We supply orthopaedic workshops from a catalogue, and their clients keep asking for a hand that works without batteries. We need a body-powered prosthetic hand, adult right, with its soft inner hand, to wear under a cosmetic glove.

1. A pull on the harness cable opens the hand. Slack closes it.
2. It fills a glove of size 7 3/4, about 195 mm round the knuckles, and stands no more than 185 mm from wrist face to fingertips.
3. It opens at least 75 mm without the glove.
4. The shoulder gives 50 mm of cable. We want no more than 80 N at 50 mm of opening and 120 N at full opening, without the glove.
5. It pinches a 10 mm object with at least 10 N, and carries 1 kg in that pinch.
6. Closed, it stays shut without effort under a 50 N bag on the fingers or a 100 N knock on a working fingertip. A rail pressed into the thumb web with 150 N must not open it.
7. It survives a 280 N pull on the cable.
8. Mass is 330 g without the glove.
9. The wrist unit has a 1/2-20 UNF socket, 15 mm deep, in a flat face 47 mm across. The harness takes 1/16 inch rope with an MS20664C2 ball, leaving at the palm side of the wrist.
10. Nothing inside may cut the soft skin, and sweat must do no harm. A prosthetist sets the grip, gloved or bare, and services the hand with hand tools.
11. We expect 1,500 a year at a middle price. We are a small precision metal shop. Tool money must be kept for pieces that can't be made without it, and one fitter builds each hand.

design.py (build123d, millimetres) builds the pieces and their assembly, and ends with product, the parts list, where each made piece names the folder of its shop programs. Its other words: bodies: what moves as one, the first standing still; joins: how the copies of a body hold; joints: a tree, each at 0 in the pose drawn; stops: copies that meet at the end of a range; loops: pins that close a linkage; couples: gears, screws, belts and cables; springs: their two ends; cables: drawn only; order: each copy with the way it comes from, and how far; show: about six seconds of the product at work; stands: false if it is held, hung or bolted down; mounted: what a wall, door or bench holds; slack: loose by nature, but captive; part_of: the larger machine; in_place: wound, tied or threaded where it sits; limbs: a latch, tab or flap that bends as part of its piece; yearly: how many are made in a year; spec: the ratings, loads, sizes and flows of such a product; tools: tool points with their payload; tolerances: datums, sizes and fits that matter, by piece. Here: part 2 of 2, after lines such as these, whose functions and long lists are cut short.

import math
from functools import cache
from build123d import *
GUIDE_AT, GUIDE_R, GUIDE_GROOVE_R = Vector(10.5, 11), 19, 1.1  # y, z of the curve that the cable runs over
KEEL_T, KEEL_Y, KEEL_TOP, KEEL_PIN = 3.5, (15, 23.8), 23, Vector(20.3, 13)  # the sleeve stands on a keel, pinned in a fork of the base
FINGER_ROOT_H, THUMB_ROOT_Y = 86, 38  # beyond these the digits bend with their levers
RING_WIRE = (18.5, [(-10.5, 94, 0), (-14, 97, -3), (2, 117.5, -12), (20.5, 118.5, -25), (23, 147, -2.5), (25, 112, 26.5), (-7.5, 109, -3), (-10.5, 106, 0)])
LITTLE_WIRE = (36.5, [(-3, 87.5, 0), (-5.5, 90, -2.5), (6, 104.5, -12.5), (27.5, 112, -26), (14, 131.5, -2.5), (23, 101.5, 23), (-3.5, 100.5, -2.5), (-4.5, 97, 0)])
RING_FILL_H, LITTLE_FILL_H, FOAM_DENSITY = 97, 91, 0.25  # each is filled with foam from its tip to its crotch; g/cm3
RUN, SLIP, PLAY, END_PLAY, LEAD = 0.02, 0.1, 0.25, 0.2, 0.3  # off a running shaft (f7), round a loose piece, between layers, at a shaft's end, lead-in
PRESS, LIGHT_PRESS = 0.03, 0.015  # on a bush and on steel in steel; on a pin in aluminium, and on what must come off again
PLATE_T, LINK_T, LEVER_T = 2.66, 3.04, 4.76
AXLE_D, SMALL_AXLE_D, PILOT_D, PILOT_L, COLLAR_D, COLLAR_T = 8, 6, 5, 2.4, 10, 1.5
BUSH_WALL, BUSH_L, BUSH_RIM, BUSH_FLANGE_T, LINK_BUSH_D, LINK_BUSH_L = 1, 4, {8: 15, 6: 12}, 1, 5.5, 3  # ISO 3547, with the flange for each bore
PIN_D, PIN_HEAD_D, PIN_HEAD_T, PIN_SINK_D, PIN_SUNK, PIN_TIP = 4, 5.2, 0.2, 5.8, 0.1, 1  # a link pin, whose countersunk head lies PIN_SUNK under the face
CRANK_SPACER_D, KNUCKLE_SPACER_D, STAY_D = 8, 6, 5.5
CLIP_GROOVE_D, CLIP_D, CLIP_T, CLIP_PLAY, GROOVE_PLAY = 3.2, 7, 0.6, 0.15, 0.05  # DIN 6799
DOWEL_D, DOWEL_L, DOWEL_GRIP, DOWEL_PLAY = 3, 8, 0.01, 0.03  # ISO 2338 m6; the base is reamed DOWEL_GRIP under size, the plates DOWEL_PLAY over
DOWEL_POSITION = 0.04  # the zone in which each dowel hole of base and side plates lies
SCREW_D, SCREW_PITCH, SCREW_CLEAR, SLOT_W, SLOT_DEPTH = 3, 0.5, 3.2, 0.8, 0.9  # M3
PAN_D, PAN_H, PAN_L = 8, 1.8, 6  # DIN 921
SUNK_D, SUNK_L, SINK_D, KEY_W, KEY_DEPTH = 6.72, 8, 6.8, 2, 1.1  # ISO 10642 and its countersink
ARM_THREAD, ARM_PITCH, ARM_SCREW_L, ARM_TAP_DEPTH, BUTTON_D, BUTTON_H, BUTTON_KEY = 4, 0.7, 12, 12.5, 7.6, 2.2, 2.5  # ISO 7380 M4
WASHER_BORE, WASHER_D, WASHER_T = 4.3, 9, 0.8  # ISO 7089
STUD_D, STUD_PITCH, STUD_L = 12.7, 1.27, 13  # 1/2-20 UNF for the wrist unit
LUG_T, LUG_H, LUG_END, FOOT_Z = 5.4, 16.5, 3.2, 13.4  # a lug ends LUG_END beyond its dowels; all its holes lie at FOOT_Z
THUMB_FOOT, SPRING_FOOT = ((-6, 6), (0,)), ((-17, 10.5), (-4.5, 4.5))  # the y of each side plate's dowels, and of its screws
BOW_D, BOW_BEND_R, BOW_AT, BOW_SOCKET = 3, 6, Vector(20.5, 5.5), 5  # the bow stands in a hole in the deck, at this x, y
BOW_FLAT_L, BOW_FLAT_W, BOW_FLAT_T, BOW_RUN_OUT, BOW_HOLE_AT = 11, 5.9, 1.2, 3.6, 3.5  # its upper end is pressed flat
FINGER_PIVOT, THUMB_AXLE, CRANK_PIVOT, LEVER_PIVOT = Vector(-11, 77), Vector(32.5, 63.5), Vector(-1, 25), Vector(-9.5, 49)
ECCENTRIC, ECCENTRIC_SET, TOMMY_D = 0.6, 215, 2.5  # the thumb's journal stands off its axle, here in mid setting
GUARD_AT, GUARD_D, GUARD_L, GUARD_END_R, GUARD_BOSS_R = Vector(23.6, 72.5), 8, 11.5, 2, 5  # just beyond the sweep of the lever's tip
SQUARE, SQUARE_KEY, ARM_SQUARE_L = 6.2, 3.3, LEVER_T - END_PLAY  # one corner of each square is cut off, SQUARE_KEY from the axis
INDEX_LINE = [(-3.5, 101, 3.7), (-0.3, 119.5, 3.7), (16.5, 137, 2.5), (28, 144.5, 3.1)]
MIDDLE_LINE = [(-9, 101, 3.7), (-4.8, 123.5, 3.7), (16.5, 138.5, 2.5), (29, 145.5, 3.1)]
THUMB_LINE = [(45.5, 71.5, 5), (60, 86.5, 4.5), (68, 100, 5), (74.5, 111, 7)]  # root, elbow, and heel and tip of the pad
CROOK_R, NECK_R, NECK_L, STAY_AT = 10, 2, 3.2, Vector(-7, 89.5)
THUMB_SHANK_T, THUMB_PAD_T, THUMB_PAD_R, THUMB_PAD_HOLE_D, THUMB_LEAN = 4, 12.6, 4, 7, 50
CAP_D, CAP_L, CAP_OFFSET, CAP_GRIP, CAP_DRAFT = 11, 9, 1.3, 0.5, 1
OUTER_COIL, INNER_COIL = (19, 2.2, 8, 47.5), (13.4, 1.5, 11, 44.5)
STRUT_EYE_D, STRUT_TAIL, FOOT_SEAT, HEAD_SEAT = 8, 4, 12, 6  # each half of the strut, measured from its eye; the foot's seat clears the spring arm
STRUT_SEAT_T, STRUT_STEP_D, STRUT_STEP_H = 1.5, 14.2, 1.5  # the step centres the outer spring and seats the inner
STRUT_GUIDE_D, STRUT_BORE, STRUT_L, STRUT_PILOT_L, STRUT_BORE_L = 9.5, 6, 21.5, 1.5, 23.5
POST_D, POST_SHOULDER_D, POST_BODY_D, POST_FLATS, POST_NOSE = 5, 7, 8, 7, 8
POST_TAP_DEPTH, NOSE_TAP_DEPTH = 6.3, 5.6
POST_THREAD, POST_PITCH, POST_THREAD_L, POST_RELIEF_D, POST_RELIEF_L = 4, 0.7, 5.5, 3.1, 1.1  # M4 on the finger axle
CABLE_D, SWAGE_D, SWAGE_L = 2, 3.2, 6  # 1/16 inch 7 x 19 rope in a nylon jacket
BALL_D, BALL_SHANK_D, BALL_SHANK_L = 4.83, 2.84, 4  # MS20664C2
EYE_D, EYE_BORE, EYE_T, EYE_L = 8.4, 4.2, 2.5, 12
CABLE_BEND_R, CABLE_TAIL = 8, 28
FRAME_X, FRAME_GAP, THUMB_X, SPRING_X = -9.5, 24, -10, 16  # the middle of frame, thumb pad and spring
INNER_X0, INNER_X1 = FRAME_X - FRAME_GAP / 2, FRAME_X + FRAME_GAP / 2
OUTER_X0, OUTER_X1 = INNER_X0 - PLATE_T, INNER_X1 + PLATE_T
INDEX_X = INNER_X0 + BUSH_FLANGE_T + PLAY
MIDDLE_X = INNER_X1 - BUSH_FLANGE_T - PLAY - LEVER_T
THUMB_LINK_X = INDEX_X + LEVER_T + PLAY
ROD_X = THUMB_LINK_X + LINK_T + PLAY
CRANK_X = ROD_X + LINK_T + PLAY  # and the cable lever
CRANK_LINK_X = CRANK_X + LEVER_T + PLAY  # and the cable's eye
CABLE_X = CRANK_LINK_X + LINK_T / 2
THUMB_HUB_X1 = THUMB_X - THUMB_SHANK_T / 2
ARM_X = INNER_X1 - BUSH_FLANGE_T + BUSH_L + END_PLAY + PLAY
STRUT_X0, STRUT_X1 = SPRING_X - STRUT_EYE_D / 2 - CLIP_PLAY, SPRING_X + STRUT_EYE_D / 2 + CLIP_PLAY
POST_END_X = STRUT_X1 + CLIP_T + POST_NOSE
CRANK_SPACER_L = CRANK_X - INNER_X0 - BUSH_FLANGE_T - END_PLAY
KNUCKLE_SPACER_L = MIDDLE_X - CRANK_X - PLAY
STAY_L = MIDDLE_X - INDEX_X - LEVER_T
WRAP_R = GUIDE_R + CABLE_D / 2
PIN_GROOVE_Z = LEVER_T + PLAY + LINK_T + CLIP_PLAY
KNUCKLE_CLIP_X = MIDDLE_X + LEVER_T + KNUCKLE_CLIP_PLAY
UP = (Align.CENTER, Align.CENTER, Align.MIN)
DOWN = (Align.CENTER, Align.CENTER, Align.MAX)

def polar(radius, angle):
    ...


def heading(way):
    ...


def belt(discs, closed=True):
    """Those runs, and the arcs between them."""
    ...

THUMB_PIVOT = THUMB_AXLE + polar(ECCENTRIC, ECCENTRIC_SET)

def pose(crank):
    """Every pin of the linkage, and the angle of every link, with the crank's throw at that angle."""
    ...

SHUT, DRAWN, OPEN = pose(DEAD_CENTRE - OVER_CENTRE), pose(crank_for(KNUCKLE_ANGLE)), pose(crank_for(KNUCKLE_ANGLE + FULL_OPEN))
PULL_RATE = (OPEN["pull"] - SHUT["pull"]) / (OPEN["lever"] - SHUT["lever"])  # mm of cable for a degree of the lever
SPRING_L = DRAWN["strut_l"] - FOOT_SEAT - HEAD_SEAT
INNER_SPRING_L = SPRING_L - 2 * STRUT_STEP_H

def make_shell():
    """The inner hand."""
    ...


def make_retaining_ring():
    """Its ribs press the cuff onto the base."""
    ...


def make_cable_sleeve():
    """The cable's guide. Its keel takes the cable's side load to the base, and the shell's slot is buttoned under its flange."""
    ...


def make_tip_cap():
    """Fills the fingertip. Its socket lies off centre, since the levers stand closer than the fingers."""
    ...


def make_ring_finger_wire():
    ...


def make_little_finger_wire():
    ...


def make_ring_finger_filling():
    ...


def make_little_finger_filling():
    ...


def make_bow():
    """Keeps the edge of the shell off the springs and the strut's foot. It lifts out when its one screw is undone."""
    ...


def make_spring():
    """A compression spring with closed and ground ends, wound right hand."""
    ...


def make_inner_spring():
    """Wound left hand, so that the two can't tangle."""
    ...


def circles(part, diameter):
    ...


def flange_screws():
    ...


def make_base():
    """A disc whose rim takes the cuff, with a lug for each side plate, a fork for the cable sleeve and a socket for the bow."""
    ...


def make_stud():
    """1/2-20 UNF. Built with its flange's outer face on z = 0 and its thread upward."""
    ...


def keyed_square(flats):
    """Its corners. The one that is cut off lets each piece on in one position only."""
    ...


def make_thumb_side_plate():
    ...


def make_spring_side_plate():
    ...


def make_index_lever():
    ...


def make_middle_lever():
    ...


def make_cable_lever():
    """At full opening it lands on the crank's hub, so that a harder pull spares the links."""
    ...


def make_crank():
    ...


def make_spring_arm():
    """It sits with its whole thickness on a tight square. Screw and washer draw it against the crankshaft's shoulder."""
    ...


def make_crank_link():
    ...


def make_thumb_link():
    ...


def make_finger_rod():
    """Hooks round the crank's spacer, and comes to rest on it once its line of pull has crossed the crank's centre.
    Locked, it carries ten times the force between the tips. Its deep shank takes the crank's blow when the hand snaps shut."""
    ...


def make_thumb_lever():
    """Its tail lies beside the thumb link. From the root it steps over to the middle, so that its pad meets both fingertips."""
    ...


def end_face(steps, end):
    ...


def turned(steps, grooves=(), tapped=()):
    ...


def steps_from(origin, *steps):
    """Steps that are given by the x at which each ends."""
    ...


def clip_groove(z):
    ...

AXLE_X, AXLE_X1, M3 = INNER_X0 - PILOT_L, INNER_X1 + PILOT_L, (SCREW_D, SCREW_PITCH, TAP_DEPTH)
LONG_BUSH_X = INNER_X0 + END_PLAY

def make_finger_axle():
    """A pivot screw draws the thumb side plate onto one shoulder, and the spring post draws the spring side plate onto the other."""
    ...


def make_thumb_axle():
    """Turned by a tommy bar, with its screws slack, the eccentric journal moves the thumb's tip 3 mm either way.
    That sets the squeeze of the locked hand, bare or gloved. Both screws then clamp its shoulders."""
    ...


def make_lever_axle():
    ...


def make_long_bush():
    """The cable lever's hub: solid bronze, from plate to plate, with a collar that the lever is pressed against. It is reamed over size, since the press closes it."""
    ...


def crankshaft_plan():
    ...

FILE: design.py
def crankshaft_squares():
    """Across flats, from z, length."""
    return (SQUARE + PRESS, CRANK_X - OUTER_X0, LEVER_T), (SQUARE + LIGHT_PRESS, ARM_X - OUTER_X0, ARM_SQUARE_L)


def make_crankshaft():
    """The thread for the arm's screw begins behind the square, which leaves the screw a length to stretch."""
    plan = crankshaft_plan()
    with BuildPart() as shaft:
        add(turned(*plan))
        with Locations(end_face(plan[0], -1)):
            Cylinder((ARM_THREAD + SLIP) / 2, ARM_SQUARE_L, align=DOWN, mode=Mode.SUBTRACT)
        for flats, start, length in crankshaft_squares():
            with BuildSketch(Plane.XY.offset(start)):
                Circle(COLLAR_D)
                Polygon(*keyed_square(flats), align=None, mode=Mode.SUBTRACT)
            extrude(amount=length, mode=Mode.SUBTRACT)
    return shaft.part


def sunk_pin_plan(length, grooves=()):
    """From the face of the lever that it is pressed into."""
    return (steps_from(PIN_SUNK, (PIN_HEAD_D, PIN_SUNK + PIN_HEAD_T), (PIN_D + LIGHT_PRESS, LEVER_T), (PIN_D - RUN, length)), [clip_groove(z - PIN_SUNK) for z in grooves])


def sunk_pin(steps, grooves):
    with BuildPart() as pin:
        add(turned(steps, grooves))
        with Locations((0, 0, PIN_HEAD_T)):
            Cone(PIN_HEAD_D / 2, PIN_D / 2, (PIN_HEAD_D - PIN_D) / 2, align=UP)
    return pin.part


def knuckle_pin_plan():
    groove = KNUCKLE_CLIP_X - INDEX_X
    return sunk_pin_plan(groove + CLIP_T + PIN_TIP, [groove])


def make_knuckle_pin():
    """Joins the finger levers, and carries finger rod and thumb link. A clip outside the middle lever keeps it in."""
    return sunk_pin(*knuckle_pin_plan())


def link_pin_plan():
    return sunk_pin_plan(PIN_GROOVE_Z + CLIP_T + PIN_TIP, [PIN_GROOVE_Z])


def make_link_pin():
    return sunk_pin(*link_pin_plan())


def spring_pin_plan():
    return steps_from(ARM_X, (POST_D + PRESS, ARM_X + LEVER_T), (POST_SHOULDER_D, STRUT_X0), (POST_D - RUN, STRUT_X1 + CLIP_T + PIN_TIP)), [clip_groove(STRUT_X1 - ARM_X)]


def make_spring_pin():
    return turned(*spring_pin_plan())


def spring_post_plan():
    return (steps_from(OUTER_X1, (POST_BODY_D, STRUT_X0), (POST_D - RUN, POST_END_X)), [clip_groove(STRUT_X1 - OUTER_X1)],
            [(0, POST_THREAD, POST_PITCH, POST_TAP_DEPTH), (-1, SCREW_D, SCREW_PITCH, NOSE_TAP_DEPTH)])


def make_spring_post():
    """A cap nut on the finger axle. It carries the head of the strut, and the bow is screwed to its end."""
    steps, grooves, tapped = spring_post_plan()
    with BuildPart() as post:
        add(turned(steps, grooves, tapped))
        Box(POST_FLATS, 2 * POST_BODY_D, steps[-1][1], align=UP, mode=Mode.INTERSECT)
    return post.part


def web_guard_plan():
    return [(PILOT_D - RUN, PILOT_L), (GUARD_D, PILOT_L + GUARD_L)], [], [(0, *M3)]


def make_web_guard():
    """Stands out from the spring side plate, over the cable lever's path. What presses into the web bears on it, and can't unlock the hand."""
    steps, grooves, tapped = web_guard_plan()
    with BuildPart() as guard:
        add(turned([steps[0], (GUARD_D, steps[1][1] - GUARD_END_R + LEAD)], grooves, tapped))
        with Locations(end_face(steps, -1)):
            Cylinder(GUARD_D / 2, 2 * GUARD_END_R, align=DOWN)
        fillet(circles(guard, GUARD_D).sort_by(Axis.Z)[-1], GUARD_END_R)
    return guard.part


def strut_plan(seat, guide):
    """Eye, the seats of the two springs, and a guide of that length for the inner one."""
    inner = seat + STRUT_STEP_H
    return steps_from(-STRUT_TAIL, (STRUT_EYE_D, seat - STRUT_SEAT_T), (OUTER_COIL[0], seat), (STRUT_STEP_D, inner), (STRUT_GUIDE_D, inner + guide))


def spring_rod_plan():
    steps = strut_plan(FOOT_SEAT, STRUT_PILOT_L)
    return [*steps, (STRUT_BORE - 2 * SLIP, steps[-1][1] + STRUT_BORE_L)], []


def spring_tube_plan():
    return strut_plan(HEAD_SEAT, STRUT_L), []


def strut_half(plan, bored=False):
    with BuildPart() as half:
        add(turned(*plan))
        with Locations(Plane((0, 0, STRUT_TAIL), z_dir=(1, 0, 0))):
            Hole((POST_D + SLIP) / 2)
        if bored:
            with Locations(end_face(plan[0], -1)):
                Cylinder(STRUT_BORE / 2, STRUT_BORE_L, align=DOWN, mode=Mode.SUBTRACT)
                Cone(STRUT_BORE / 2, STRUT_BORE / 2 + LEAD, LEAD, align=DOWN, mode=Mode.SUBTRACT)
    return half.part


def make_spring_rod():
    """The foot of the strut. Its eye runs on the spring pin, and its shank in the tube."""
    return strut_half(spring_rod_plan())


def make_spring_tube():
    """The head of the strut, which keeps the springs straight."""
    return strut_half(spring_tube_plan(), bored=True)


def sleeve_of(bore, outside, length):
    with BuildPart() as part:
        Cylinder(outside / 2, length, align=UP)
        Hole(bore / 2)
    return part.part


def make_crank_spacer():
    """Keeps the crank against its shoulder, sets the crankshaft's end play, and stops the finger rod."""
    return sleeve_of(SMALL_AXLE_D + SLIP, CRANK_SPACER_D, CRANK_SPACER_L)


def make_knuckle_spacer():
    """Keeps finger rod and thumb link in their layers."""
    return sleeve_of(PIN_D + SLIP, KNUCKLE_SPACER_D, KNUCKLE_SPACER_L)


def make_finger_stay():
    """Tapped through. It sets the distance between the finger levers."""
    return sleeve_of(SCREW_D, STAY_D, STAY_L)


# ---- Bought parts
def flanged_bush(bore):
    """Its flange lies under z = 0."""
    with BuildPart() as bush:
        Cylinder(BUSH_RIM[bore] / 2, BUSH_FLANGE_T, align=DOWN)
        Cylinder((bore + PRESS) / 2 + BUSH_WALL, BUSH_L - BUSH_FLANGE_T, align=UP)
        Hole(bore / 2)
    return bush.part


def make_bush():
    return flanged_bush(AXLE_D)


def make_small_bush():
    return flanged_bush(SMALL_AXLE_D)


def make_link_bush():
    return sleeve_of(PIN_D, LINK_BUSH_D + PRESS, LINK_BUSH_L)


def make_dowel():
    return turned([(DOWEL_D, DOWEL_L)])


def make_clip():
    with BuildPart() as clip:
        with BuildSketch():
            Circle(CLIP_D / 2)
            Circle(CLIP_GROOVE_D / 2, mode=Mode.SUBTRACT)
            Rectangle(CLIP_D, 0.85 * CLIP_GROOVE_D, align=(Align.MIN, Align.CENTER), mode=Mode.SUBTRACT)
        extrude(amount=CLIP_T)
    return clip.part


def make_pivot_screw():
    with BuildPart() as screw:
        Cylinder(PAN_D / 2, PAN_H, align=UP)
        fillet(screw.edges().sort_by(Axis.Z)[-1], PAN_H / 2)
        Cylinder(SCREW_D / 2, PAN_L, align=DOWN)
        with Locations((0, 0, PAN_H)):
            Box(PAN_D, SLOT_W, SLOT_DEPTH, align=DOWN, mode=Mode.SUBTRACT)
    return screw.part


def make_sunk_screw():
    with BuildPart() as screw:
        Cone(SCREW_D / 2, SUNK_D / 2, (SUNK_D - SCREW_D) / 2, align=DOWN)
        Cylinder(SCREW_D / 2, SUNK_L, align=DOWN)
        with BuildSketch():
            RegularPolygon(KEY_W / 2, 6, major_radius=False)
        extrude(amount=-KEY_DEPTH, mode=Mode.SUBTRACT)
    return screw.part


def make_arm_screw():
    with BuildPart() as screw:
        Cylinder(BUTTON_D / 2, BUTTON_H, align=UP)
        fillet(screw.edges().sort_by(Axis.Z)[-1], BUTTON_H - LEAD)
        Cylinder(ARM_THREAD / 2, ARM_SCREW_L, align=DOWN)
        with BuildSketch(Plane.XY.offset(BUTTON_H)):
            RegularPolygon(BUTTON_KEY / 2, 6, major_radius=False)
        extrude(amount=-KEY_DEPTH, mode=Mode.SUBTRACT)
    return screw.part


def make_arm_washer():
    return sleeve_of(WASHER_BORE, WASHER_D, WASHER_T)


def make_cable_eye():
    with BuildPart() as eye:
        with BuildSketch():
            add(Face(belt([(0, 0, EYE_D / 2), (EYE_L - SWAGE_L, 0, EYE_T / 3)])))
            Circle(EYE_BORE / 2, mode=Mode.SUBTRACT)
        extrude(amount=EYE_T / 2, both=True)
        with Locations(Plane((EYE_L, 0, 0), z_dir=(1, 0, 0))):
            Cylinder(SWAGE_D / 2, SWAGE_L, align=DOWN)
    return eye.part


def make_cable_ball():
    with BuildPart() as ball:
        Cylinder(BALL_SHANK_D / 2, BALL_SHANK_L + BALL_D / 2, align=UP)
        with Locations((0, 0, BALL_SHANK_L + BALL_D / 2)):
            Sphere(BALL_D / 2)
    return ball.part


# ---- Places. The hand stands on its stud.
def spot(x, point):
    return [x, point.X, point.Y + STUD_L]


def lay(x, point=Vector(), angle=0, way=1):
    """A piece whose z runs across the hand, toward the little finger (way 1) or the thumb (-1)."""
    return Plane(spot(x, point), x_dir=(0, *tuple(polar(1, angle))[:2]), z_dir=(way, 0, 0)).location


def along(x, point, angle, side=1):
    """A piece whose z lies in the plane of the linkage."""
    return Plane(spot(x, point), x_dir=(side, 0, 0), z_dir=(0, *tuple(polar(1, angle))[:2])).location


def cap_place(line, lever_x, side):
    joint, tip = (Vector(*row[:2]) for row in line[-2:])
    return along(lever_x + LEVER_T / 2 - side * CAP_OFFSET, tip, heading(tip - joint), side)


def on_strut(distance):
    """From the spring pin toward the finger axle."""
    return DRAWN["foot"] + polar(distance, DRAWN["strut"])


# Each link pin: where it stands, the face that its head is sunk in, and the way it points.
LINK_PINS = [("middle", CRANK_X, 1), ("eye", CRANK_X, 1), ("arm", CRANK_X, 1), ("throw", CRANK_X + LEVER_T, -1), ("tail", INDEX_X, 1)]
LINK_BUSHES = [(CRANK_LINK_X, "middle"), (CRANK_LINK_X, "arm"), (ROD_X, "throw"), (ROD_X, "knuckle"), (THUMB_LINK_X, "knuckle"), (THUMB_LINK_X, "tail")]
FEET = [(OUTER_X0, -1, THUMB_FOOT), (OUTER_X1, 1, SPRING_FOOT)]
WRIST = Pos(0, 0, STUD_L)
CABLE_DROP_Y = GUIDE_AT.X + WRAP_R
CABLE_WAY = polar(1, 35)
CABLE_BEND = Vector(CABLE_X, CABLE_DROP_Y, BALL_D / 2) + CABLE_WAY * CABLE_BEND_R
CABLE_END = CABLE_BEND + CABLE_WAY * CABLE_TAIL

if __name__ == "__main__":
    bush, link_bush, link_pin, clip, dowel = make_bush(), make_link_bush(), make_link_pin(), make_clip(), make_dowel()
    pivot_screw, sunk_screw, tip_cap = make_pivot_screw(), make_sunk_screw(), make_tip_cap()
    assembly = Compound(children=[
        WRIST * make_shell(),  # Shell-1
        WRIST * make_retaining_ring(),  # Retaining ring-1
        WRIST * make_cable_sleeve(),  # Cable sleeve-1
        lay(RING_WIRE[0]) * make_ring_finger_wire(),  # Ring finger wire-1
        lay(LITTLE_WIRE[0]) * make_little_finger_wire(),  # Little finger wire-1
        WRIST * make_ring_finger_filling(),  # Ring finger filling-1
        WRIST * make_little_finger_filling(),  # Little finger filling-1
        WRIST * make_base(),  # Base-1
        WRIST * Rot(180, 0, 0) * make_stud(),  # Stud-1
        lay(OUTER_X0) * make_thumb_side_plate(),  # Thumb side plate-1
        lay(INNER_X1) * make_spring_side_plate(),  # Spring side plate-1
        lay(AXLE_X, FINGER_PIVOT) * make_finger_axle(),  # Finger axle-1
        lay(AXLE_X, THUMB_AXLE, ECCENTRIC_SET) * make_thumb_axle(),  # Thumb axle-1
        lay(AXLE_X, LEVER_PIVOT) * make_lever_axle(),  # Lever axle-1
        lay(OUTER_X1, FINGER_PIVOT) * make_spring_post(),  # Spring post-1
        lay(AXLE_X1, GUARD_AT, 0, -1) * make_web_guard(),  # Web guard-1
        WRIST * make_bow(),  # Bow-1
        lay(INDEX_X, FINGER_PIVOT) * make_index_lever(),  # Index lever-1
        lay(MIDDLE_X, FINGER_PIVOT) * make_middle_lever(),  # Middle lever-1
        lay(INDEX_X + PIN_SUNK, DRAWN["knuckle"]) * make_knuckle_pin(),  # Knuckle pin-1
        lay(CRANK_X, DRAWN["knuckle"]) * make_knuckle_spacer(),  # Knuckle spacer-1
        lay(INDEX_X + LEVER_T, STAY_AT) * make_finger_stay(),  # Finger stay-1
        cap_place(INDEX_LINE, INDEX_X, 1) * tip_cap,  # Tip cap-1
        cap_place(MIDDLE_LINE, MIDDLE_X, -1) * tip_cap,  # Tip cap-2
        lay(INDEX_X, THUMB_PIVOT, THUMB_LEAN) * make_thumb_lever(),  # Thumb lever-1
        lay(THUMB_LINK_X, DRAWN["knuckle"], DRAWN["thumb_link"]) * make_thumb_link(),  # Thumb link-1
        lay(ROD_X, DRAWN["throw"], DRAWN["rod"]) * make_finger_rod(),  # Finger rod-1
        lay(CRANK_X, CRANK_PIVOT, DRAWN["crank"]) * make_crank(),  # Crank-1
        lay(OUTER_X0, CRANK_PIVOT, DRAWN["crank"]) * make_crankshaft(),  # Crankshaft-1
        lay(CRANK_X - CRANK_SPACER_L, CRANK_PIVOT) * make_crank_spacer(),  # Crank spacer-1
        lay(ARM_X, CRANK_PIVOT, DRAWN["crank"]) * make_spring_arm(),  # Spring arm-1
        lay(ARM_X, DRAWN["foot"]) * make_spring_pin(),  # Spring pin-1
        along(SPRING_X, on_strut(-STRUT_TAIL), DRAWN["strut"]) * make_spring_rod(),  # Spring rod-1
        along(SPRING_X, on_strut(FOOT_SEAT), DRAWN["strut"]) * make_spring(),  # Spring-1
        along(SPRING_X, on_strut(FOOT_SEAT + STRUT_STEP_H), DRAWN["strut"]) * make_inner_spring(),  # Inner spring-1
        along(SPRING_X, on_strut(DRAWN["strut_l"] + STRUT_TAIL), DRAWN["strut"] + 180) * make_spring_tube(),  # Spring tube-1
        lay(CRANK_LINK_X, DRAWN["middle"], DRAWN["crank_link"]) * make_crank_link(),  # Crank link-1
        lay(CRANK_X, LEVER_PIVOT, DRAWN["lever"]) * make_cable_lever(),  # Cable lever-1
        lay(LONG_BUSH_X, LEVER_PIVOT) * make_long_bush(),  # Long bush-1
        lay(CABLE_X, DRAWN["eye"], DRAWN["cable"]) * make_cable_eye(),  # Cable eye-1
        Plane(CABLE_END, z_dir=CABLE_WAY).location * make_cable_ball(),  # Cable ball-1

        *[lay(x + way * PIN_SUNK, DRAWN[pin], 0, way) * link_pin for pin, x, way in LINK_PINS],  # Link pin
        *[lay(x + way * PIN_GROOVE_Z, DRAWN[pin], 0, way) * clip for pin, x, way in LINK_PINS],  # Clip
        *[lay(STRUT_X1, centre, DRAWN["strut"] + turn) * clip for centre, turn in ((DRAWN["foot"], 0), (FINGER_PIVOT, 180))],  # Clip
        lay(KNUCKLE_CLIP_X, DRAWN["knuckle"], 180) * clip,  # Clip-8
        *[lay(x + (LINK_T - LINK_BUSH_L) / 2, DRAWN[pin]) * link_bush for x, pin in LINK_BUSHES],  # Link bush
        lay(INDEX_X, FINGER_PIVOT) * bush,  # Bush-1
        lay(MIDDLE_X + LEVER_T, FINGER_PIVOT, 0, -1) * bush,  # Bush-2
        lay(INDEX_X, THUMB_PIVOT) * bush,  # Bush-3
        lay(THUMB_HUB_X1, THUMB_PIVOT, 0, -1) * bush,  # Bush-4
        lay(INNER_X1, CRANK_PIVOT) * bush,  # Bush-5
        lay(INNER_X0, CRANK_PIVOT, 0, -1) * make_small_bush(),  # Small bush-1
        lay(OUTER_X0, FINGER_PIVOT, 0, -1) * pivot_screw,  # Pivot screw-1
        lay(OUTER_X0, THUMB_AXLE, 0, -1) * pivot_screw,  # Pivot screw-2
        lay(OUTER_X1, THUMB_AXLE) * pivot_screw,  # Pivot screw-3
        lay(POST_END_X + BOW_FLAT_T, FINGER_PIVOT) * pivot_screw,  # Pivot screw-4
        lay(OUTER_X1, GUARD_AT) * pivot_screw,  # Pivot screw-5
        lay(ARM_X + LEVER_T, CRANK_PIVOT) * make_arm_washer(),  # Arm washer-1
        lay(ARM_X + LEVER_T + WASHER_T, CRANK_PIVOT) * make_arm_screw(),  # Arm screw-1
        *[lay(x, Vector(y, FOOT_Z), 0, way) * sunk_screw for x, way, (_, screws) in FEET for y in screws],  # Sunk screw
        *[lay(x, STAY_AT, 0, way) * sunk_screw for x, way in ((INDEX_X, -1), (MIDDLE_X + LEVER_T, 1))],  # Sunk screw
        *[WRIST * Pos(screw) * Rot(180, 0, 0) * sunk_screw for screw in flange_screws()],  # Sunk screw
        *[lay(x, Vector(y, FOOT_Z), 0, -way) * dowel for x, way, (dowels, _) in FEET for y in dowels],  # Dowel
        lay(CABLE_X - DOWEL_L / 2, KEEL_PIN) * dowel,  # Dowel-5
    ])


# ---- The product
def copies(name, *numbers):
    return [f"{name}-{n}" for n in numbers]


def moved(name, to):
    return to[name] - DRAWN[name]


def swing(name, against=None):
    """The range of a link's angle, from shut to open, against the link that carries it."""
    steps = [pose(SHUT["crank"] + (OPEN["crank"] - SHUT["crank"]) * k / 200) for k in range(201)]
    angles = [moved(name, step) - (moved(against, step) if against else 0) for step in steps]
    return [min(angles), max(angles)]


def hinge(name, on, moves, x, point, **more):
    return {"name": name, "type": "hinge", "on": on, "moves": moves, "at": spot(x, point), "axis": [1, 0, 0], **more}


def put(names, way, travel):
    return {"put": names, "from": list(way), "travel": travel}


def clip_on(name, angle=0):
    return put([name], way_of(angle + 180), 8)


def group(name, *steps):
    return {"group": name, "steps": list(steps)}


def bushed(link, *bushes):
    return group(link.lower(), put([f"{link}-1"], OUT, 10), put(copies("Link bush", *bushes), OUT, 5))


def made(name, material, finish, **more):
    return {name: {"folder": name.lower().replace(" ", "_"), "material": material, "finish": finish, **more}}


def poured(name, part):
    return {name: {"bought": "two-part flexible polyurethane pouring foam", "material": "foam", "finish": "#e8dcc0 plastic", "grams": round(part.volume * FOAM_DENSITY / 1000, 1)}}


def doweled(seat, holes):
    """Datums: the face that seats, and the first two dowel holes. All are reamed in one jig."""
    return {"datums": [seat, *holes[:2]], "features": [{"at": hole, "position": DOWEL_POSITION} for hole in holes]}


def plate_doweled(foot, inner):
    """inner: the z of the face that lies on the lug."""
    return doweled([0, LUG_H, inner], [[y, FOOT_Z, PLATE_T / 2] for y in foot[0]])


def base_doweled():
    lugs = (INNER_X1 - LUG_T / 2, SPRING_FOOT), (INNER_X0 + LUG_T / 2, THUMB_FOOT)
    return doweled([INNER_X1, 0, FOOT_Z], [[x, y, FOOT_Z] for x, (dowels, _) in lugs for y in dowels])


def way_of(angle):
    return [0, *tuple(polar(1, angle))[:2]]


def tip_way(line):
    return way_of(heading(Vector(*line[-1][:2]) - Vector(*line[-2][:2])))


GOLD, STEEL = "#d9a233 anodised aluminium", "stainless steel"
FINGER_TIP = spot(MIDDLE_X + LEVER_T / 2 + CAP_OFFSET, Vector(*MIDDLE_LINE[-1][:2]))
THUMB_TIP = spot(THUMB_X, Vector(*THUMB_LINE[-1][:2]))
PULL_N, KNOCK_N, BAG_N, LEAN_N = 280, 100, 50, 150  # a shoulder's hardest pull on the cable, a knock on a digit, a bag on the fingers, a rail in the web
FAR = 200  # beyond the hand
ABOVE, BELOW = (0, 0, 1), (0, 0, -1)
IN, OUT = (-1, 0, 0), (1, 0, 0)  # from the thumb side, from the little finger's side

product = {
    "name": "Body-powered prosthetic hand with inner hand",
    "yearly": 1500,
    "pieces": {
        **made("Shell", "TPE", "#d6b995 plastic"),  # 55 to 65 Shore A
        **made("Retaining ring", "PA6", "#dbc5ab plastic"),
        **made("Cable sleeve", "acetal (POM)", "#e6dcc8 plastic"),
        **made("Tip cap", "TPE", "#d8d6d0 plastic"),
        **made("Ring finger wire", "stainless steel 304", STEEL),
        **made("Little finger wire", "stainless steel 304", STEEL),
        **made("Bow", "stainless steel 304", STEEL),
        **made("Base", "aluminium 6061-T6", GOLD),
        **made("Stud", "stainless steel 303", STEEL),
        **made("Thumb side plate", "aluminium 7075-T6", GOLD),
        **made("Spring side plate", "aluminium 7075-T6", GOLD),
        **made("Index lever", "aluminium 7075-T6", GOLD),
        **made("Middle lever", "aluminium 7075-T6", GOLD),
        **made("Thumb lever", "aluminium 7075-T6", GOLD),
        **made("Cable lever", "aluminium 7075-T6", GOLD),
        **made("Crank link", "aluminium 7075-T6", GOLD),
        **made("Thumb link", "aluminium 7075-T6", GOLD),
        **made("Web guard", "aluminium 7075-T6", GOLD),
        # 42CrMo4 is bought quenched and tempered to about 30 HRC, and is cut, reamed and broached as sold.
        **made("Finger axle", "alloy steel 42CrMo4", "nickel", threads=[
            {"male": True, "d": POST_THREAD, "pitch": POST_PITCH, "from": [0, 0, AXLE_X1 + POST_THREAD_L - AXLE_X], "to": [0, 0, AXLE_X1 + POST_RELIEF_L - AXLE_X]}]),
        **made("Spring post", "alloy steel 42CrMo4", "nickel", threads=[{"male": False, "d": POST_THREAD, "pitch": POST_PITCH, "from": [0, 0, 0], "to": [0, 0, POST_TAP_DEPTH]}]),
        **made("Thumb axle", "alloy steel 42CrMo4", "nickel"),
        **made("Lever axle", "alloy steel 42CrMo4", "nickel"),
        **made("Crankshaft", "alloy steel 42CrMo4", "nickel"),
        **made("Finger rod", "alloy steel 42CrMo4", "nickel"),
        **made("Crank", "alloy steel 42CrMo4", "nickel"),
        **made("Spring arm", "alloy steel 42CrMo4", "nickel"),
        **made("Spring pin", "alloy steel 42CrMo4", "nickel"),
        **made("Finger stay", "alloy steel 42CrMo4", "nickel"),
        **made("Knuckle pin", "stainless steel 420", STEEL),
        **made("Link pin", "stainless steel 420", STEEL),
        **made("Long bush", "phosphor bronze", "bronze"),  # greased for life, as are the strut and the cable's eye
        **made("Crank spacer", "brass C360", "brass"),
        **made("Knuckle spacer", "brass C360", "brass"),
        **made("Spring rod", "acetal (POM)", "white plastic"),
        **made("Spring tube", "PA6", "white plastic"),
        **made("Spring", "spring steel", "spring steel"),
        **made("Inner spring", "spring steel", "spring steel"),
        **poured("Ring finger filling", make_ring_finger_filling()),
        **poured("Little finger filling", make_little_finger_filling()),
        "Bush": {"bought": "flanged polymer plain bush ISO 3547 8 x 10 x 4", "material": "acetal (POM)", "finish": "dark grey plastic"},
        "Small bush": {"bought": "flanged polymer plain bush ISO 3547 6 x 8 x 4", "material": "acetal (POM)", "finish": "dark grey plastic"},
        "Link bush": {"bought": "wrapped PTFE-lined bush ISO 3547 4 x 5.5 x 3", "material": "steel DC01", "finish": "zinc steel"},
        "Dowel": {"bought": "ISO2338 3x8", "finish": STEEL},
        "Clip": {"bought": "DIN6799 3.2", "finish": STEEL},
        # All screws come with a locking patch on their thread.
        "Pivot screw": {"bought": "slotted large pan head screw DIN 921 M3x6 A2", "material": "stainless steel 304", "finish": STEEL,
                        "threads": [{"male": True, "d": SCREW_D, "pitch": SCREW_PITCH, "from": [0, 0, 0], "to": [0, 0, -PAN_L]}]},
        "Sunk screw": {"bought": "ISO10642 M3x8", "finish": STEEL},  # A4-80
        "Arm screw": {"bought": "ISO7380 M4x12", "finish": "zinc steel"},  # 10.9, tightened to 2.5 N m
        "Arm washer": {"bought": "ISO7089 M4", "finish": "zinc steel"},  # 300 HV
        # The cable comes with both ends swaged on.
        "Cable eye": {"bought": "swaged eye for 1/16 inch wire rope, bore 4.2", "material": "stainless steel 304", "finish": STEEL},
        "Cable ball": {"bought": "swaged ball and shank MS20664C2 for 1/16 inch wire rope", "material": "stainless steel 304", "finish": STEEL},
    },
    "tolerances": {"Base": base_doweled(), "Thumb side plate": plate_doweled(THUMB_FOOT, PLATE_T), "Spring side plate": plate_doweled(SPRING_FOOT, 0)},
    "bodies": {
        "frame": ["Base-1"],
        "cable lever": ["Cable lever-1", "Long bush-1", *copies("Link pin", 1, 2), *copies("Clip", 1, 2)],
        "crank link": ["Crank link-1", *copies("Link bush", 1, 2)],
        "crank": ["Crank-1", "Crankshaft-1", "Spring arm-1", "Spring pin-1", "Arm screw-1", "Arm washer-1", "Crank spacer-1", *copies("Link pin", 3, 4), *copies("Clip", 3, 4, 6)],
        "finger rod": ["Finger rod-1", *copies("Link bush", 3, 4)],
        "fingers": ["Index lever-1", "Middle lever-1", "Knuckle pin-1", "Clip-8", "Knuckle spacer-1", "Finger stay-1", *copies("Sunk screw", 4, 5), *copies("Bush", 1, 2), *copies("Tip cap", 1, 2)],
        "thumb link": ["Thumb link-1", *copies("Link bush", 5, 6)],
        "thumb": ["Thumb lever-1", *copies("Bush", 3, 4), "Link pin-5", "Clip-5"],
        "spring tube": ["Spring tube-1"],
        "spring rod": ["Spring rod-1"],
        "cable eye": ["Cable eye-1"],
        "cable end": ["Cable ball-1"],
    },
    "joins": [
        *[[f"Bush-{n}", host, "press"] for n, host in enumerate(("Index lever-1", "Middle lever-1", "Thumb lever-1", "Thumb lever-1", "Spring side plate-1"), 1)],
        *[[f"Link bush-{n}", host, "press"] for n, host in enumerate(2 * ["Crank link-1"] + 2 * ["Finger rod-1"] + 2 * ["Thumb link-1"], 1)],
        *[[f"Link pin-{n}", host, "press"] for n, host in enumerate(("Cable lever-1", "Cable lever-1", "Crank-1", "Crank-1", "Thumb lever-1"), 1)],
        *[[dowel, "Base-1", "press"] for dowel in copies("Dowel", 1, 2, 3, 4, 5)],
        ["Small bush-1", "Thumb side plate-1", "press"], ["Lever axle-1", "Thumb side plate-1", "press"], ["Knuckle pin-1", "Index lever-1", "press"],
        ["Long bush-1", "Cable lever-1", "press"], ["Crank-1", "Crankshaft-1", "press"], ["Spring arm-1", "Crankshaft-1", "press"], ["Spring pin-1", "Spring arm-1", "press"],
        ["Tip cap-1", "Index lever-1", "snap"], ["Tip cap-2", "Middle lever-1", "snap"],
        ["Ring finger wire-1", "Ring finger filling-1", "glue"], ["Little finger wire-1", "Little finger filling-1", "glue"],  # the foam bonds to steel as it sets
        ["Retaining ring-1", "Shell-1", "snap"], ["Shell-1", "Base-1", "snap"],
    ],
    "joints": [
        hinge("lever", "frame", "cable lever", FRAME_X, LEVER_PIVOT, range=swing("lever"), holds_by="posed"),  # let go, the springs shut it
        hinge("crank", "frame", "crank", FRAME_X, CRANK_PIVOT, range=swing("crank")),
        hinge("fingers", "frame", "fingers", FRAME_X, FINGER_PIVOT, range=swing("fingers")),
        hinge("thumb", "frame", "thumb", (INDEX_X + THUMB_HUB_X1) / 2, THUMB_PIVOT, range=swing("thumb")),
        hinge("crank link", "cable lever", "crank link", CABLE_X, DRAWN["middle"], range=swing("crank_link", "lever")),
        hinge("finger rod", "crank", "finger rod", ROD_X + LINK_T / 2, DRAWN["throw"], range=swing("rod", "crank")),
        hinge("thumb link", "fingers", "thumb link", THUMB_LINK_X + LINK_T / 2, DRAWN["knuckle"], range=swing("thumb_link", "fingers")),
        hinge("spring tube", "frame", "spring tube", SPRING_X, FINGER_PIVOT, range=swing("strut")),
        {"name": "spring rod", "type": "slide", "on": "spring tube", "moves": "spring rod", "at": spot(SPRING_X, on_strut(DRAWN["strut_l"] / 2)),
         "axis": way_of(DRAWN["strut"] + 180), "range": swing("strut_l")},
        hinge("cable eye", "cable lever", "cable eye", CABLE_X, DRAWN["eye"], range=swing("cable", "lever"), slack=True),
        {"name": "pull", "type": "slide", "on": "frame", "moves": "cable end", "at": list(CABLE_END), "axis": list(CABLE_WAY),
         "range": sorted(angle * PULL_RATE for angle in swing("lever")), "slack": True},
    ],
    "loops": [
        {"between": ["shell fingers", "fingers"], "type": "ball", "at": FINGER_TIP},
        {"between": ["shell thumb", "thumb"], "type": "ball", "at": THUMB_TIP},
        {"between": ["crank link", "crank"], "at": spot(CABLE_X, DRAWN["arm"]), "axis": [1, 0, 0]},
        {"between": ["finger rod", "fingers"], "at": spot(ROD_X + LINK_T / 2, DRAWN["knuckle"]), "axis": [1, 0, 0]},
        {"between": ["thumb link", "thumb"], "at": spot(THUMB_LINK_X + LINK_T / 2, DRAWN["tail"]), "axis": [1, 0, 0]},
        {"between": ["spring rod", "crank"], "at": spot(SPRING_X, DRAWN["foot"]), "axis": [1, 0, 0]},
    ],
    "stops": [{"joint": "crank", "at": moved("crank", SHUT), "between": ["Finger rod-1", "Crank spacer-1"]},
              {"joint": "lever", "at": moved("lever", OPEN), "between": ["Cable lever-1", "Crank-1"]}],
    "limbs": [
        {"name": "shell fingers", "of": "Shell-1", "box": [[-FAR, -FAR, FINGER_ROOT_H], [FAR, THUMB_ROOT_Y, FAR]], "at": spot(FRAME_X, FINGER_PIVOT), "axis": [1, 0, 0],
         "range": swing("fingers"), "with": ["Ring finger wire-1", "Little finger wire-1", "Ring finger filling-1", "Little finger filling-1"]},
        {"name": "shell thumb", "of": "Shell-1", "box": [[-FAR, THUMB_ROOT_Y, 0], [FAR, FAR, FAR]], "at": spot(FRAME_X, THUMB_PIVOT), "axis": [1, 0, 0], "range": swing("thumb")}],
    "couples": [{"follows": "lever", "drive": "pull", "ratio": 1 / PULL_RATE, "cable": True}],
    "springs": [{"copy": name, "from": ["spring rod", spot(SPRING_X, on_strut(start))], "to": ["spring tube", spot(SPRING_X, on_strut(start + length))]}
                for name, start, length in (("Spring-1", FOOT_SEAT, SPRING_L), ("Inner spring-1", FOOT_SEAT + STRUT_STEP_H, INNER_SPRING_L))],
    # The hand has no motor, sensor or supply. The two springs give 9.1 N/mm: 89 N shut and 188 N open, at 290 to 625 MPa of shear.
    # With friction and the shell's own pull, a 10 mm object is pinched with 11 to 13 N. The cable needs about 68 N for 50 mm of opening,
    # and 80 to 105 N, at 37 mm of travel, for the full 84 mm. Locked, each fingertip squeezes the skin 2 mm against the thumb.
    "cables": [{"d": CABLE_D, "finish": "grey plastic", "through": [
        ["cable lever", spot(CABLE_X, DRAWN["eye"]), way_of(DRAWN["cable"])],
        ["cable eye", spot(CABLE_X, DRAWN["eye"] + polar(EYE_L, DRAWN["cable"])), way_of(DRAWN["cable"])],
        ["frame", spot(CABLE_X, DRAWN["meets"]), way_of(DRAWN["cable"])],
        ["frame", spot(CABLE_X, Vector(CABLE_DROP_Y, GUIDE_AT.Y)), [0, 0, -1]],
        ["frame", [CABLE_X, CABLE_DROP_Y, CABLE_BEND.Z + CABLE_BEND_R], [0, 0, -1]],
        ["frame", list(CABLE_BEND), list(CABLE_WAY)],
        ["cable end", list(CABLE_END), list(CABLE_WAY)]]}],
    # The works are stacked on the thumb side plate, which lies flat, one rigid piece at a time. The strut is squeezed to length as it goes on.
    "order": [
        put(["Base-1"], ABOVE, 30), put(["Stud-1"], BELOW, 10), put(copies("Sunk screw", 6, 7, 8), BELOW, 25), put(["Cable sleeve-1"], ABOVE, 12), put(["Dowel-5"], OUT, 10),
        bushed("Crank link", 1, 2), bushed("Finger rod", 3, 4), bushed("Thumb link", 5, 6),
        group("index", put(["Index lever-1"], OUT, 10), put(["Bush-1", "Knuckle pin-1"], IN, 24), put(["Finger stay-1"], OUT, 10), put(["Sunk screw-4"], IN, 10),
              put(["Tip cap-1"], tip_way(INDEX_LINE), 14)),
        group("middle", put(["Middle lever-1"], OUT, 10), put(["Bush-2"], OUT, 6), put(["Tip cap-2"], tip_way(MIDDLE_LINE), 14)),
        group("thumb", put(["Thumb lever-1"], OUT, 10), put(["Bush-3", "Link pin-5"], IN, 12), put(["Bush-4"], OUT, 12), put(["Thumb axle-1"], OUT, 16)),
        group("lever", put(["Long bush-1"], OUT, 10), put(["Cable lever-1"], OUT, 14), put(copies("Link pin", 1, 2), IN, 12), put(["Cable eye-1"], OUT, 10), clip_on("Clip-2")),
        group("crank", put(["Crank-1"], OUT, 10), put(["Link pin-3"], IN, 12), put(["Link pin-4"], OUT, 12), put(["Crankshaft-1"], OUT, 24)),
        group("spring side", put(["Spring side plate-1"], OUT, 10), put(["Bush-5", "Web guard-1"], IN, 6), put(["Pivot screw-5"], OUT, 8)),
        group("spring arm", put(["Spring arm-1"], OUT, 10), put(["Spring pin-1"], OUT, 8)),
        group("strut", put(["Spring rod-1"], OUT, 10), *[put([name], way_of(DRAWN["strut"]), 40) for name in ("Inner spring-1", "Spring-1", "Spring tube-1")]),
        group("works", put(["Thumb side plate-1"], OUT, 10), put(["Small bush-1", "Lever axle-1", "Finger axle-1"], OUT, 6), put(["Pivot screw-1"], IN, 8),
              put(["@index"], OUT, 36), put(["@thumb"], OUT, 6), put(["Pivot screw-2"], IN, 8), put(["@thumb link"], OUT, 20), clip_on("Clip-5"),
              put(["Crank spacer-1"], OUT, 10), put(["@finger rod"], OUT, 20), put(["Knuckle spacer-1"], OUT, 12), put(["@crank"], OUT, 20), clip_on("Clip-4"),
              put(["@lever"], OUT, 30), put(["@crank link"], OUT, 8), clip_on("Clip-1"), clip_on("Clip-3"), put(["@middle"], OUT, 16), put(["Sunk screw-5"], OUT, 10),
              clip_on("Clip-8", 180), put(["@spring side"], OUT, 16), put(["Pivot screw-3", "Spring post-1"], OUT, 8)),
        put(["@works"], ABOVE, 30), put(copies("Dowel", 1, 2), IN, 10), put(copies("Dowel", 3, 4), OUT, 10), put(["Sunk screw-1"], IN, 10), put(copies("Sunk screw", 2, 3), OUT, 10),
        put(["@spring arm"], OUT, 6), put(["Arm washer-1"], OUT, 4), put(["Arm screw-1"], OUT, 14),
        put(["@strut"], OUT, 24), clip_on("Clip-6", DRAWN["strut"]), clip_on("Clip-7", DRAWN["strut"] + 180),
        {"put": ["Bow-1"], "path": [[0, 0, BOW_SOCKET], [15, 0, 0]]}, put(["Pivot screw-4"], OUT, 8),
        group("inner hand", put(["Shell-1"], ABOVE, 10), put(["Ring finger wire-1", "Little finger wire-1"], BELOW, 150),
              {"put": ["Ring finger filling-1", "Little finger filling-1"], "in_place": "poured"}),
        put(["@inner hand"], ABOVE, 160), put(["Retaining ring-1"], BELOW, 25), put(["Cable ball-1"], CABLE_WAY, 10),
    ],
    "show": [{"move": {"pull": moved("lever", end) * PULL_RATE, "cable eye": moved("cable", end) - moved("lever", end)}, "seconds": seconds}
             for end, seconds in ((OPEN, 1.1), (DRAWN, 1), (SHUT, 1.2), (SHUT, 0.6), (DRAWN, 1), (OPEN, 0.7), (DRAWN, 0.7))],
    "stands": False,
    "mounted": ["Stud-1"],
    "part_of": "arm prosthesis",
    "tools": [{"on": "Tip cap-2", "at": FINGER_TIP, "payload_kg": 1}],  # an estimate of what the pinch holds by friction
    "spec": {"grams": 330, "mates": [["Stud-1", "1/2-20"]],
             "work": [{"drive": "pull", "by": "arm", "out": "fingers", "travel": moved("fingers", OPEN) - moved("fingers", SHUT)}],
             "loads": [{"on": "Cable eye-1", "newtons": PULL_N, "way": way_of(DRAWN["cable"])},
                       {"on": "Cable sleeve-1", "newtons": 2 * PULL_N * math.sin(math.radians(OPEN["cable"] + 90) / 2), "way": way_of(OPEN["cable"] / 2 + 225), "at": spot(CABLE_X, DRAWN["meets"])},
                       {"on": "Web guard-1", "newtons": LEAN_N, "way": list(BELOW), "at": spot(CRANK_X + LEVER_T / 2, GUARD_AT)},
                       {"on": "Thumb lever-1", "newtons": KNOCK_N, "way": [0, 1, 0], "at": THUMB_TIP},
                       {"on": "Middle lever-1", "newtons": KNOCK_N, "way": [0, -1, 0], "at": FINGER_TIP},
                       {"on": "Index lever-1", "newtons": BAG_N, "way": list(ABOVE), "at": spot(INDEX_X + LEVER_T / 2, Vector(*INDEX_LINE[-2][:2]))}]},
}
